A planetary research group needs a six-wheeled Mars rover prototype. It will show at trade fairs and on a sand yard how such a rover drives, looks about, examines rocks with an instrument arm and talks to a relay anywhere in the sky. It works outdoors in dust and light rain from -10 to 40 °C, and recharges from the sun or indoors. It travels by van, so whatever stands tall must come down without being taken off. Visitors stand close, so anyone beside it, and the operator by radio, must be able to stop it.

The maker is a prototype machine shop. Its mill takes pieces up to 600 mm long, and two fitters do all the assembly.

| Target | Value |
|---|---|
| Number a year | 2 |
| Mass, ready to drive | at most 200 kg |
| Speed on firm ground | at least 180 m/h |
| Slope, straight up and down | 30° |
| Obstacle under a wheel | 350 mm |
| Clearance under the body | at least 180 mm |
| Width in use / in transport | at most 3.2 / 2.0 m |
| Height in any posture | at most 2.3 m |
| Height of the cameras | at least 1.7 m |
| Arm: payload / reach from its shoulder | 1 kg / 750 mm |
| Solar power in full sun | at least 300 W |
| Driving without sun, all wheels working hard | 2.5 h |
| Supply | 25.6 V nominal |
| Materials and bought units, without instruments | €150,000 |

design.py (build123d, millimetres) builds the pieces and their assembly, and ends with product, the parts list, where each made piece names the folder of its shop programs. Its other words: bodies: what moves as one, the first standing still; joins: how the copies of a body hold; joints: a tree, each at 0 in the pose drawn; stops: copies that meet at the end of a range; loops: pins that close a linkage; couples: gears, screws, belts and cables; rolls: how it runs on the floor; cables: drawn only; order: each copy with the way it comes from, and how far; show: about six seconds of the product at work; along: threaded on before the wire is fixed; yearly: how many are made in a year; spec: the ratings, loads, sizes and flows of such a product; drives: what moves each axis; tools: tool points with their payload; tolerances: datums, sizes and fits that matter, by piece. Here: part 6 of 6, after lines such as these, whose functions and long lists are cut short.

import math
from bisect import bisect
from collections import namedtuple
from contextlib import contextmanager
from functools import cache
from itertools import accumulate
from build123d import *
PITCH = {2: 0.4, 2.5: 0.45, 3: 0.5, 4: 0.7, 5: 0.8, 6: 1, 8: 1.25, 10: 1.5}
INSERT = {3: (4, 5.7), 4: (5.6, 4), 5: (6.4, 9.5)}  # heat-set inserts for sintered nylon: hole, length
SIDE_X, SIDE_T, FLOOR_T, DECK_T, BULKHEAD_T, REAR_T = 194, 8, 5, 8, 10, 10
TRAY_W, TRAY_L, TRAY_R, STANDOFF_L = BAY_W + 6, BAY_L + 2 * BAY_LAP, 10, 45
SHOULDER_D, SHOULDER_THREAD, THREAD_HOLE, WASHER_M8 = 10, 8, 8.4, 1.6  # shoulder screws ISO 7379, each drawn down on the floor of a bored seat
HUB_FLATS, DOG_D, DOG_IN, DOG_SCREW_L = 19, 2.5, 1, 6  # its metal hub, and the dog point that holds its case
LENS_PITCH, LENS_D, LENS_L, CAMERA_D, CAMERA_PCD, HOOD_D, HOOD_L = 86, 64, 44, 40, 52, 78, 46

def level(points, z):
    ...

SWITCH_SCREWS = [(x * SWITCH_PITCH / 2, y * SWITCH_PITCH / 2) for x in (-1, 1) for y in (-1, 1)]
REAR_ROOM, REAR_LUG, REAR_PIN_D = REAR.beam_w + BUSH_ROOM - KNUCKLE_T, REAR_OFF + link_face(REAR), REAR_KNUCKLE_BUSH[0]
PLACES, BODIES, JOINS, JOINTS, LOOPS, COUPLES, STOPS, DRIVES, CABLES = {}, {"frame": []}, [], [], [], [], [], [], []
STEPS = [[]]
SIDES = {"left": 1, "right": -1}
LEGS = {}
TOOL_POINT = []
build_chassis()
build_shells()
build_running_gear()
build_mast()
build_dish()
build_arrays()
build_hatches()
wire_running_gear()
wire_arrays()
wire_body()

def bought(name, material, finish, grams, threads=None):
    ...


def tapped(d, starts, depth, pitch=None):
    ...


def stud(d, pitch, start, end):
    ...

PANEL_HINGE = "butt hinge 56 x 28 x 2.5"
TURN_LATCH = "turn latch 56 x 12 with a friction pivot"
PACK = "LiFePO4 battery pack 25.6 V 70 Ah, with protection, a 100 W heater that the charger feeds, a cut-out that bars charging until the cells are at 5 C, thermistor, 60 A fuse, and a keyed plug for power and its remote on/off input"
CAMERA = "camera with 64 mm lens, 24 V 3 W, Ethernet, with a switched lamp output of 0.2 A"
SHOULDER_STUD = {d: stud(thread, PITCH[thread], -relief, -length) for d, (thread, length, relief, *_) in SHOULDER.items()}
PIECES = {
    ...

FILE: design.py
    "Short plug": bought("keyed plug 8 x 12 for flat cable, for power, CAN and Ethernet, 5 A", "brass", "nickel", 3),
    "Root plug": bought("keyed push-pull plug 12 mm, 8 pins, 5 A, sealed", "brass", "nickel", 14),
    "Lead connector": bought("keyed push-pull line connector 12 mm, plug and socket, 8 pins, 5 A, sealed", "brass", "nickel", 26),
    "Pivot bush": bought("flanged composite bush 25 x 28 x 16.5, flange 35", "bronze", "bronze", 20),
    "Rear pivot bush": bought("flanged composite bush 35 x 39 x 16, flange 47", "bronze", "bronze", 36),
    "Thrust washer": bought("support ring 25 x 35 x 2, hardened steel, DIN 988", "hardened steel, 45 HRC", "ground steel", 7.4),
    "Rear thrust washer": bought("support ring 35 x 45 x 2.5, hardened steel, DIN 988", "hardened steel, 45 HRC", "ground steel", 12.3),
    "Knuckle bush": bought("flanged composite bush 10 x 12 x 7, flange 18", "bronze", "bronze", 3),
    "Rear knuckle bush": bought("flanged composite bush 12 x 14 x 12, flange 20", "bronze", "bronze", 4.9),
    "Link bush": bought("flanged composite bush 10 x 12 x 9, flange 18", "bronze", "bronze", 3.6),
    "Root bush": bought("flanged composite bush 20 x 23 x 11.5, flange 30", "bronze", "bronze", 12),
    "Side pin": bought("shoulder screw 10 x 30, M8, ISO 7379, 12.9", "alloy steel 12.9", "bright steel", 32.7, SHOULDER_STUD[SHOULDER_D]),
    "Rear pin": bought("shoulder screw 12 x 60, M10, ISO 7379, 12.9", "alloy steel 12.9", "bright steel", 75.7, SHOULDER_STUD[REAR_PIN_D]),
    "Strut pin": bought("slotted spring pin ISO 8752 6 x 50, heavy duty, 26.04 kN", "spring steel", "blackened steel", 7),
    "Tube pin": bought("slotted spring pin ISO 8752 5 x 35, heavy duty, 17.54 kN", "spring steel", "blackened steel", 3.2),
    "Sleeve pin": bought("slotted spring pin ISO 8752 5 x 5, heavy duty, 17.54 kN", "spring steel", "blackened steel", 0.45),
    "Root dowel": {"bought": "ISO2338 5x16"},
    "Output dowel": bought("hardened dowel pin 5 m6 x 16, steel, ISO 8734", "hardened steel, 60 HRC", "ground steel", 2.5),
    "Diamond pin": bought("hardened diamond locating pin, straight, shank 5 m6 x 8, head 4.95 x 8, steel", "hardened steel, 60 HRC", "ground steel", 2.2),
    "Stub dowel": bought("hardened dowel pin 6 m6 x 16, steel, ISO 8734", "hardened steel, 60 HRC", "ground steel", 3.5),
    "Post dowel": bought("hardened dowel pin 6 m6 x 24, steel, ISO 8734", "hardened steel, 60 HRC", "ground steel", 5.3),
    "Stop pin": bought("hardened dowel pin 8 m6 x 40, steel, ISO 8734", "hardened steel, 60 HRC", "ground steel", 15.7),
    "Tilt pin": bought("hardened dowel pin 8 m6 x 24, steel, ISO 8734", "hardened steel, 60 HRC", "ground steel", 9.4),
    "Tilt bush": bought("wrapped composite bush 8 x 10 x 10", "bronze", "bronze", 2),
    "Link screw": bought("shoulder screw 10 x 25, M8, ISO 7379, 12.9", "alloy steel 12.9", "bright steel", 29.6, SHOULDER_STUD[SHOULDER_D]),
    "Leaf screw": {"bought": "ISO10642 M3x10"},
    "Tray standoff": bought("hexagon standoff M5 x 45, male and female, stud 10", "stainless steel", "stainless steel", 19, stud(5, 0.8, 0, -2 * FLOOR_T) + tapped(5, [(0, 0, STANDOFF_L)], -12)),
    "Nut M4": {"bought": "ISO4032 M4"},
    "Nut M8": {"bought": "ISO4032 M8"},
    "Dog screw": bought("dog point set screw M4 x 6, ISO 4028", "alloy steel", "blackened steel", 0.4, stud(4, PITCH[4], DOG_IN + 0.7, DOG_SCREW_L)),
    "Aerial nut": {"bought": "ISO4035 M12"},
    "Button nut": bought("panel nut M22 x 1", "brass", "nickel", 9, tapped(22, [(0, 0, 0)], 5, 1)),
    "Socket nut": bought("panel nut M20 x 1", "brass", "nickel", 6, tapped(20, [(0, 0, 0)], 4, 1)),
    "Mushroom button": bought("emergency stop button for a 22 mm hole, 40 mm head, latching, 2 NC", "PA6", "red plastic", 60, stud(22, 1, 0, -20)),
    "Main switch": bought("rotary cam switch, size 48, positions off, charge and run, 4 poles, 60 V DC 20 A, with shrouded terminals", "PA6", "black plastic", 130, tapped(4, level(SWITCH_SCREWS, 0), -8.5)),
    "Switch knob": bought("grip knob 32 mm for a 5 mm square spindle, with seal", "PA6", "black plastic", 12),
    "Charge socket": bought("panel socket M20, 2 pins, 30 V 15 A", "brass", "nickel", 35, stud(20, 1, 0, -18)),
    "Board spacer": bought("spacer sleeve 3.2 x 6 x 8", "aluminium", "aluminium", 0.5),
    "Aerial seal": bought("flat seal 12.2 x 48 x 1.25", "rubber EPDM", "black rubber", 2.5),
    "Mast seal": bought("foam seal 52.2 x 66 x 1.5", "foam", "black rubber", 0.3),
    "Seam seal": bought("self-adhesive T profile 14 x 6.5 of EPDM foam, cut from the roll", "foam", "black rubber", 20),
    "Upper edge tape": bought("self-adhesive foam tape 3 x 1.2, 0.8 m from the roll", "foam", "black rubber", 0.3),
    "Lower edge tape": bought("self-adhesive foam tape 3 x 1.2, 1.1 m from the roll", "foam", "black rubber", 0.4),
    "Post seal": bought("foam sleeve 22 x 24.8 x 16", "foam", "black rubber", 0.2),
    "Lead seal": bought("split rubber cable plug for a 12 mm hole and a flat cable", "rubber EPDM", "black rubber", 3),
    "Aerial washer": bought("large washer 13 x 37 x 3, ISO 7093", "stainless steel", "stainless steel", 22),
    "Washer M4": {"bought": "ISO7089 M4"},
    "Washer M5": {"bought": "ISO7089 M5"},
    "Washer M8": {"bought": "ISO7089 M8"},
    "Dish grommet": bought("split grommet for a 16 mm hole that seals two flat cables", "rubber EPDM", "black rubber", 2.2),
    "Ball cap": bought("domed blanking plug for a 35 mm hole", "rubber EPDM", "#e6d5b4 rubber", 3),
    "Loom sleeve": bought("split rubber sleeve 56 long for a 24 mm hole that seals seven cables", "rubber EPDM", "black rubber", 26),
    "Loom grommet": bought("split grommet for a 24 mm hole that seals three cables", "rubber EPDM", "black rubber", 5),
    "Sensor grommet": bought("split grommet for a 24 mm hole that seals four cables", "rubber EPDM", "black rubber", 5),
    "Lead grommet": bought("split grommet for a 16 mm hole, with a collar that seals a 4 mm cable", "rubber EPDM", "black rubber", 4.5),
    "Cable grip": bought("split grommet for a 14 mm hole that grips a 4 mm cable", "rubber EPDM", "black rubber", 0.75),
    "Cable tie": {**bought("nylon cable tie 3.6 wide, 180 N", "PA6", "black plastic", 0.7), "flexible": True},
    "Motor tie": {**bought("nylon cable tie 3.6 x 140, 180 N", "PA6", "black plastic", 0.5), "flexible": True},
    "Side beam tie": {**bought("nylon cable tie 3.6 x 200, 180 N", "PA6", "black plastic", 0.7), "flexible": True},
    "Rear beam tie": {**bought("nylon cable tie 3.6 x 300, 180 N", "PA6", "black plastic", 0.9), "flexible": True},
    "Lead clip": bought("nylon P-clip for a bundle of 8 mm, M4, as screwed shut", "PA6", "black plastic", 0.75),
    "Spar clip": bought("nylon P-clip for a cable of 4 mm, M4, as screwed shut", "PA6", "white plastic", 0.55),
    "Pivot sensor": bought("Hall angle sensor in a cap, 24 V, CAN", "aluminium", "aluminium", 35),
    "Sensor magnet": bought("diametric magnet 11 mm with a stem, for an angle sensor", "steel", "nickel", 2.5),
    "Hinge outer leaf": bought(PANEL_HINGE, "stainless steel", "stainless steel", 21),
    "Hinge inner leaf": bought(PANEL_HINGE, "stainless steel", "stainless steel", 19),
    "Latch base": bought(TURN_LATCH, "stainless steel", "stainless steel", 13),
    "Latch tongue": bought(TURN_LATCH, "stainless steel", "stainless steel", 6),
    "Latch keeper": bought("keeper plate 56 x 12", "stainless steel", "stainless steel", 12),
    "Rim eye": bought("eye screw M3 x 6", "stainless steel", "stainless steel", 1.7, stud(3, PITCH[3], 0, -6)),
    "Cell field": bought("solar cell strings under cover glass, 36 V 30 W, with blocking diode", "glass", "#16246e plastic", 240),
    "Tool head": bought("contact instrument head (imager, spectrometer or probe), 24 V 3 W, CAN", "aluminium", "#e6d5b4 paint", 110),
    "Camera": bought(CAMERA, "aluminium", "aluminium", 170, tapped(3, [(side * CAMERA_PCD / 2, 0, 0) for side in (-1, 1)], 7)),
    "Camera glass": bought(CAMERA, "glass", "#101c38 plastic", 35),
    "Ethernet switch": bought("five-port Ethernet switch that passes its supply on to four ports, 24 V 1.5 W", "aluminium", "black paint", 45),
    "Lamp": bought("LED lamp 9 mm, white, 24 V 0.3 W", "PC", "white plastic", 1),
    "Patch antenna": bought("active X-band patch array antenna with its transceiver, 190 mm, 24 V 15 W, Ethernet", "aluminium", "aluminium", 600),
    "Helix aerial": bought("quadrifilar helix antenna, UHF, stud M12", "aluminium", "#cfcab4 paint", 150, stud(12, 1.75, 0, -14)),
    "Post aerial": bought("low-gain X-band antenna on a post", "aluminium", "#c4c4b8 paint", 190),
    "Sun sensor": bought("digital sun sensor, 24 V 1 W, stud M12", "aluminium", "black paint", 150, stud(12, 1.75, 0, -14)),
    "Battery": bought(PACK, "aluminium", "blue plastic", 17000),
    "Battery plug": bought(PACK, "PA6", "red plastic", 60),
    "Fuse block": bought("covered fuse block with negative bar, 32 V 100 A, with fuses of 40, 20 and 7.5 A", "PA6", "black plastic", 260),
    "Spectrometer": bought("laser spectrometer, 24 V 20 W", "aluminium", "aluminium", 5000),
    "Computer": bought("fanless computer with CAN and Ethernet, 24 V 25 W", "aluminium", "black paint", 1900),
    "Radio": bought("radio transceiver with remote stop contact, 24 V 15 W", "aluminium", "aluminium", 650),
    "Charge controller": bought("solar charge controller, two inputs of 50 V, 25.6 V 15 A, that starts only with a battery on its output", "aluminium", "blue paint", 800),
    "Converter": bought("DC converter 24 V to 24 V, isolated, 150 W", "aluminium", "aluminium", 450),
    "Inertial unit": bought("inertial measurement unit, 24 V 2 W, CAN", "aluminium", "orange paint", 90),
    "Contactor": bought("DC contactor 50 A, coil 24 V 3 W with diode", "PA6", "black plastic", 190),
    "Insert M3": bought("knurled heat-set insert M3", "brass", "brass", 0.27, tapped(3, [(0, 0, 0)], INSERT[3][1])),
    "Insert M4": bought("knurled heat-set insert M4", "brass", "brass", 0.42, tapped(4, [(0, 0, 0)], INSERT[4][1])),
    "Insert M5": bought("knurled heat-set insert M5", "brass", "brass", 1, tapped(5, [(0, 0, 0)], INSERT[5][1])),
    **{name: {"bought": name.replace("Screw", "ISO4762")} for name in PLACES if name.startswith("Screw M")},
    **{name: {"bought": name.replace("Set screw", "ISO4026")} for name in PLACES if name.startswith("Set screw")},
}

product = {
    "name": "Six-wheeled Mars rover prototype",
    "yearly": 2,
    "pieces": PIECES,
    "bodies": BODIES,
    "joins": JOINS,
    "joints": JOINTS,
    "loops": LOOPS,
    "couples": COUPLES,
    "stops": STOPS,
    "drives": DRIVES,
    "tools": TOOL_POINT,
    "rolls": {"along": [0, -1, 0], "wheels": [[f"{leg} wheel", next(c for c in BODIES[f"{leg} wheel"] if c.startswith("Wheel drum"))] for leg in LEGS]},
    # Rails. Battery: 25.6 V, 1.8 kWh, 60 A fuse. Its plug feeds the fuse block through 10 mm2.
    #   Main switch: its four contacts lie in the leads of the arrays, the charge socket, the battery's on/off input and the logic rail. Off, all are open
    #     and nothing is live beyond its shrouded inlets. At charge the first three are shut, and the boards and drives stay dead. At run all are shut.
    #   Drive rail: 40 A fuse, 6 mm2, two contactors in series, power board, ten outlets with a fuse (7.5 A for a drive board, 5 A for arm, mast and dish), 1 mm2 and the CAN pair each.
    #     The drive boards and the actuators report their currents over CAN, and the computer holds the sum to 30 A; all legs at rated torque draw 17 A.
    #   Charging: 20 A fuse, 2.5 mm2, charge controller; through the main switch from the arrays (36 V, 10 A in all) or the socket on the hatch.
    #   Logic rail: 7.5 A fuse, 1.5 mm2, main switch, converter (24 V, 6 A): computer, radio, spectrometer, and through the computer the inertial unit and sun sensor.
    # Legs: one drive board a leg, with three 6 A bridges that measure their current, and a brake output and an encoder input for each. The bridges limit the
    #   walking motor to 1.7 A, the steering motor to 1.4 A and the wheel's to 2.7 A, their peak torques: 6 A a board with the brakes. A 4 mm cable of eight
    #   PTFE cores of 0.25 mm2 runs to each motor, through a connector behind the beam; brake and sensor feeds have 0.3 A fuses that reset.
    #   Walking, steering and root motors have absolute encoders that count turns without a supply, so no axis needs homing.
    #   A seventh board runs the two array roots, and its other sockets are spare. The bogies' angle sensors hang on three boards' bus sockets.
    # Arm, mast and dish: actuators with their own drivers and encoders, on one outlet each (4 A at most); the small ones have no brake and hold by their gearing.
    #   The head's switch gathers the four cameras, two of which switch the lamps. The dish has its transceiver in the pan, so no radio signal crosses a joint.
    #   Power (0.5 mm2), CAN and one Ethernet link run from plug to plug in a flat PTFE cable 7 x 1.5, and through each actuator in wires that twist with it.
    # Stop: each contactor's coil is fed from the logic rail through the radio's stop contact and one contact of each of the four mushroom buttons, all in series. Open, the drive rail is dead,
    #   the spring brakes set, and the computer runs on. There is no fan: the units give their 70 W to the floor, and it to the black rear plate.
    "cables": CABLES,
    "order": STEPS[0],
    "show": [
        {"move": {"roll": 300, "head pan": 50, "head tilt": 20, "shoulder pitch": 35, "dish azimuth": 70}, "seconds": 1.5},
        {"move": {**{f"{side} {end} {joint}": s * angle for side in SIDES for end, s in (("front", 1), ("rear", -1)) for joint, angle in (("steer", 35), ("walk", 5.5))},
                  "head pan": -50, "shoulder yaw": -30, "elbow": -70, "dish elevation": 25}, "seconds": 1.5},
        {"move": {"left root": 50, "right root": 50, "shoulder pitch": 12, "wrist": 40, "turret": 90, "head pan": 0, "head tilt": -35, "mast fold": -12, "mast elbow": -10,
                  **{f"{side} middle walk": 35 * s for side, s in SIDES.items()}}, "seconds": 1.5},
        {"move": {"left root": 0, "right root": 0, "mast fold": 0, "mast elbow": 0, "head tilt": 0, "shoulder pitch": 4, "shoulder yaw": 0, "elbow": 0, "wrist": 0, "dish azimuth": 0,
                  **{f"{side} {joint}": 0 for side in SIDES for joint in ("front steer", "front walk", "middle walk", "rear steer", "rear walk")}}, "seconds": 1.5},
    ],
    # Each of these pairs is screwed together on the bench, and its dowel holes are drilled and reamed through both; the two are marked and stay a pair.
    # Where the dowels are to slip, that piece's holes are then opened to H7.
    "tolerances": {"together": [["Side plate", "Side stub"], ["Rear plate", "Rear stub"], ["Link post", "Side stub"], ["Rear link post", "Rear stub"],
                                ["Deck plate", "Root motor bracket"], ["Deck plate", "Root bearing bracket"]]},
    "spec": {"grams": 160000, "volts": 25.6},
}
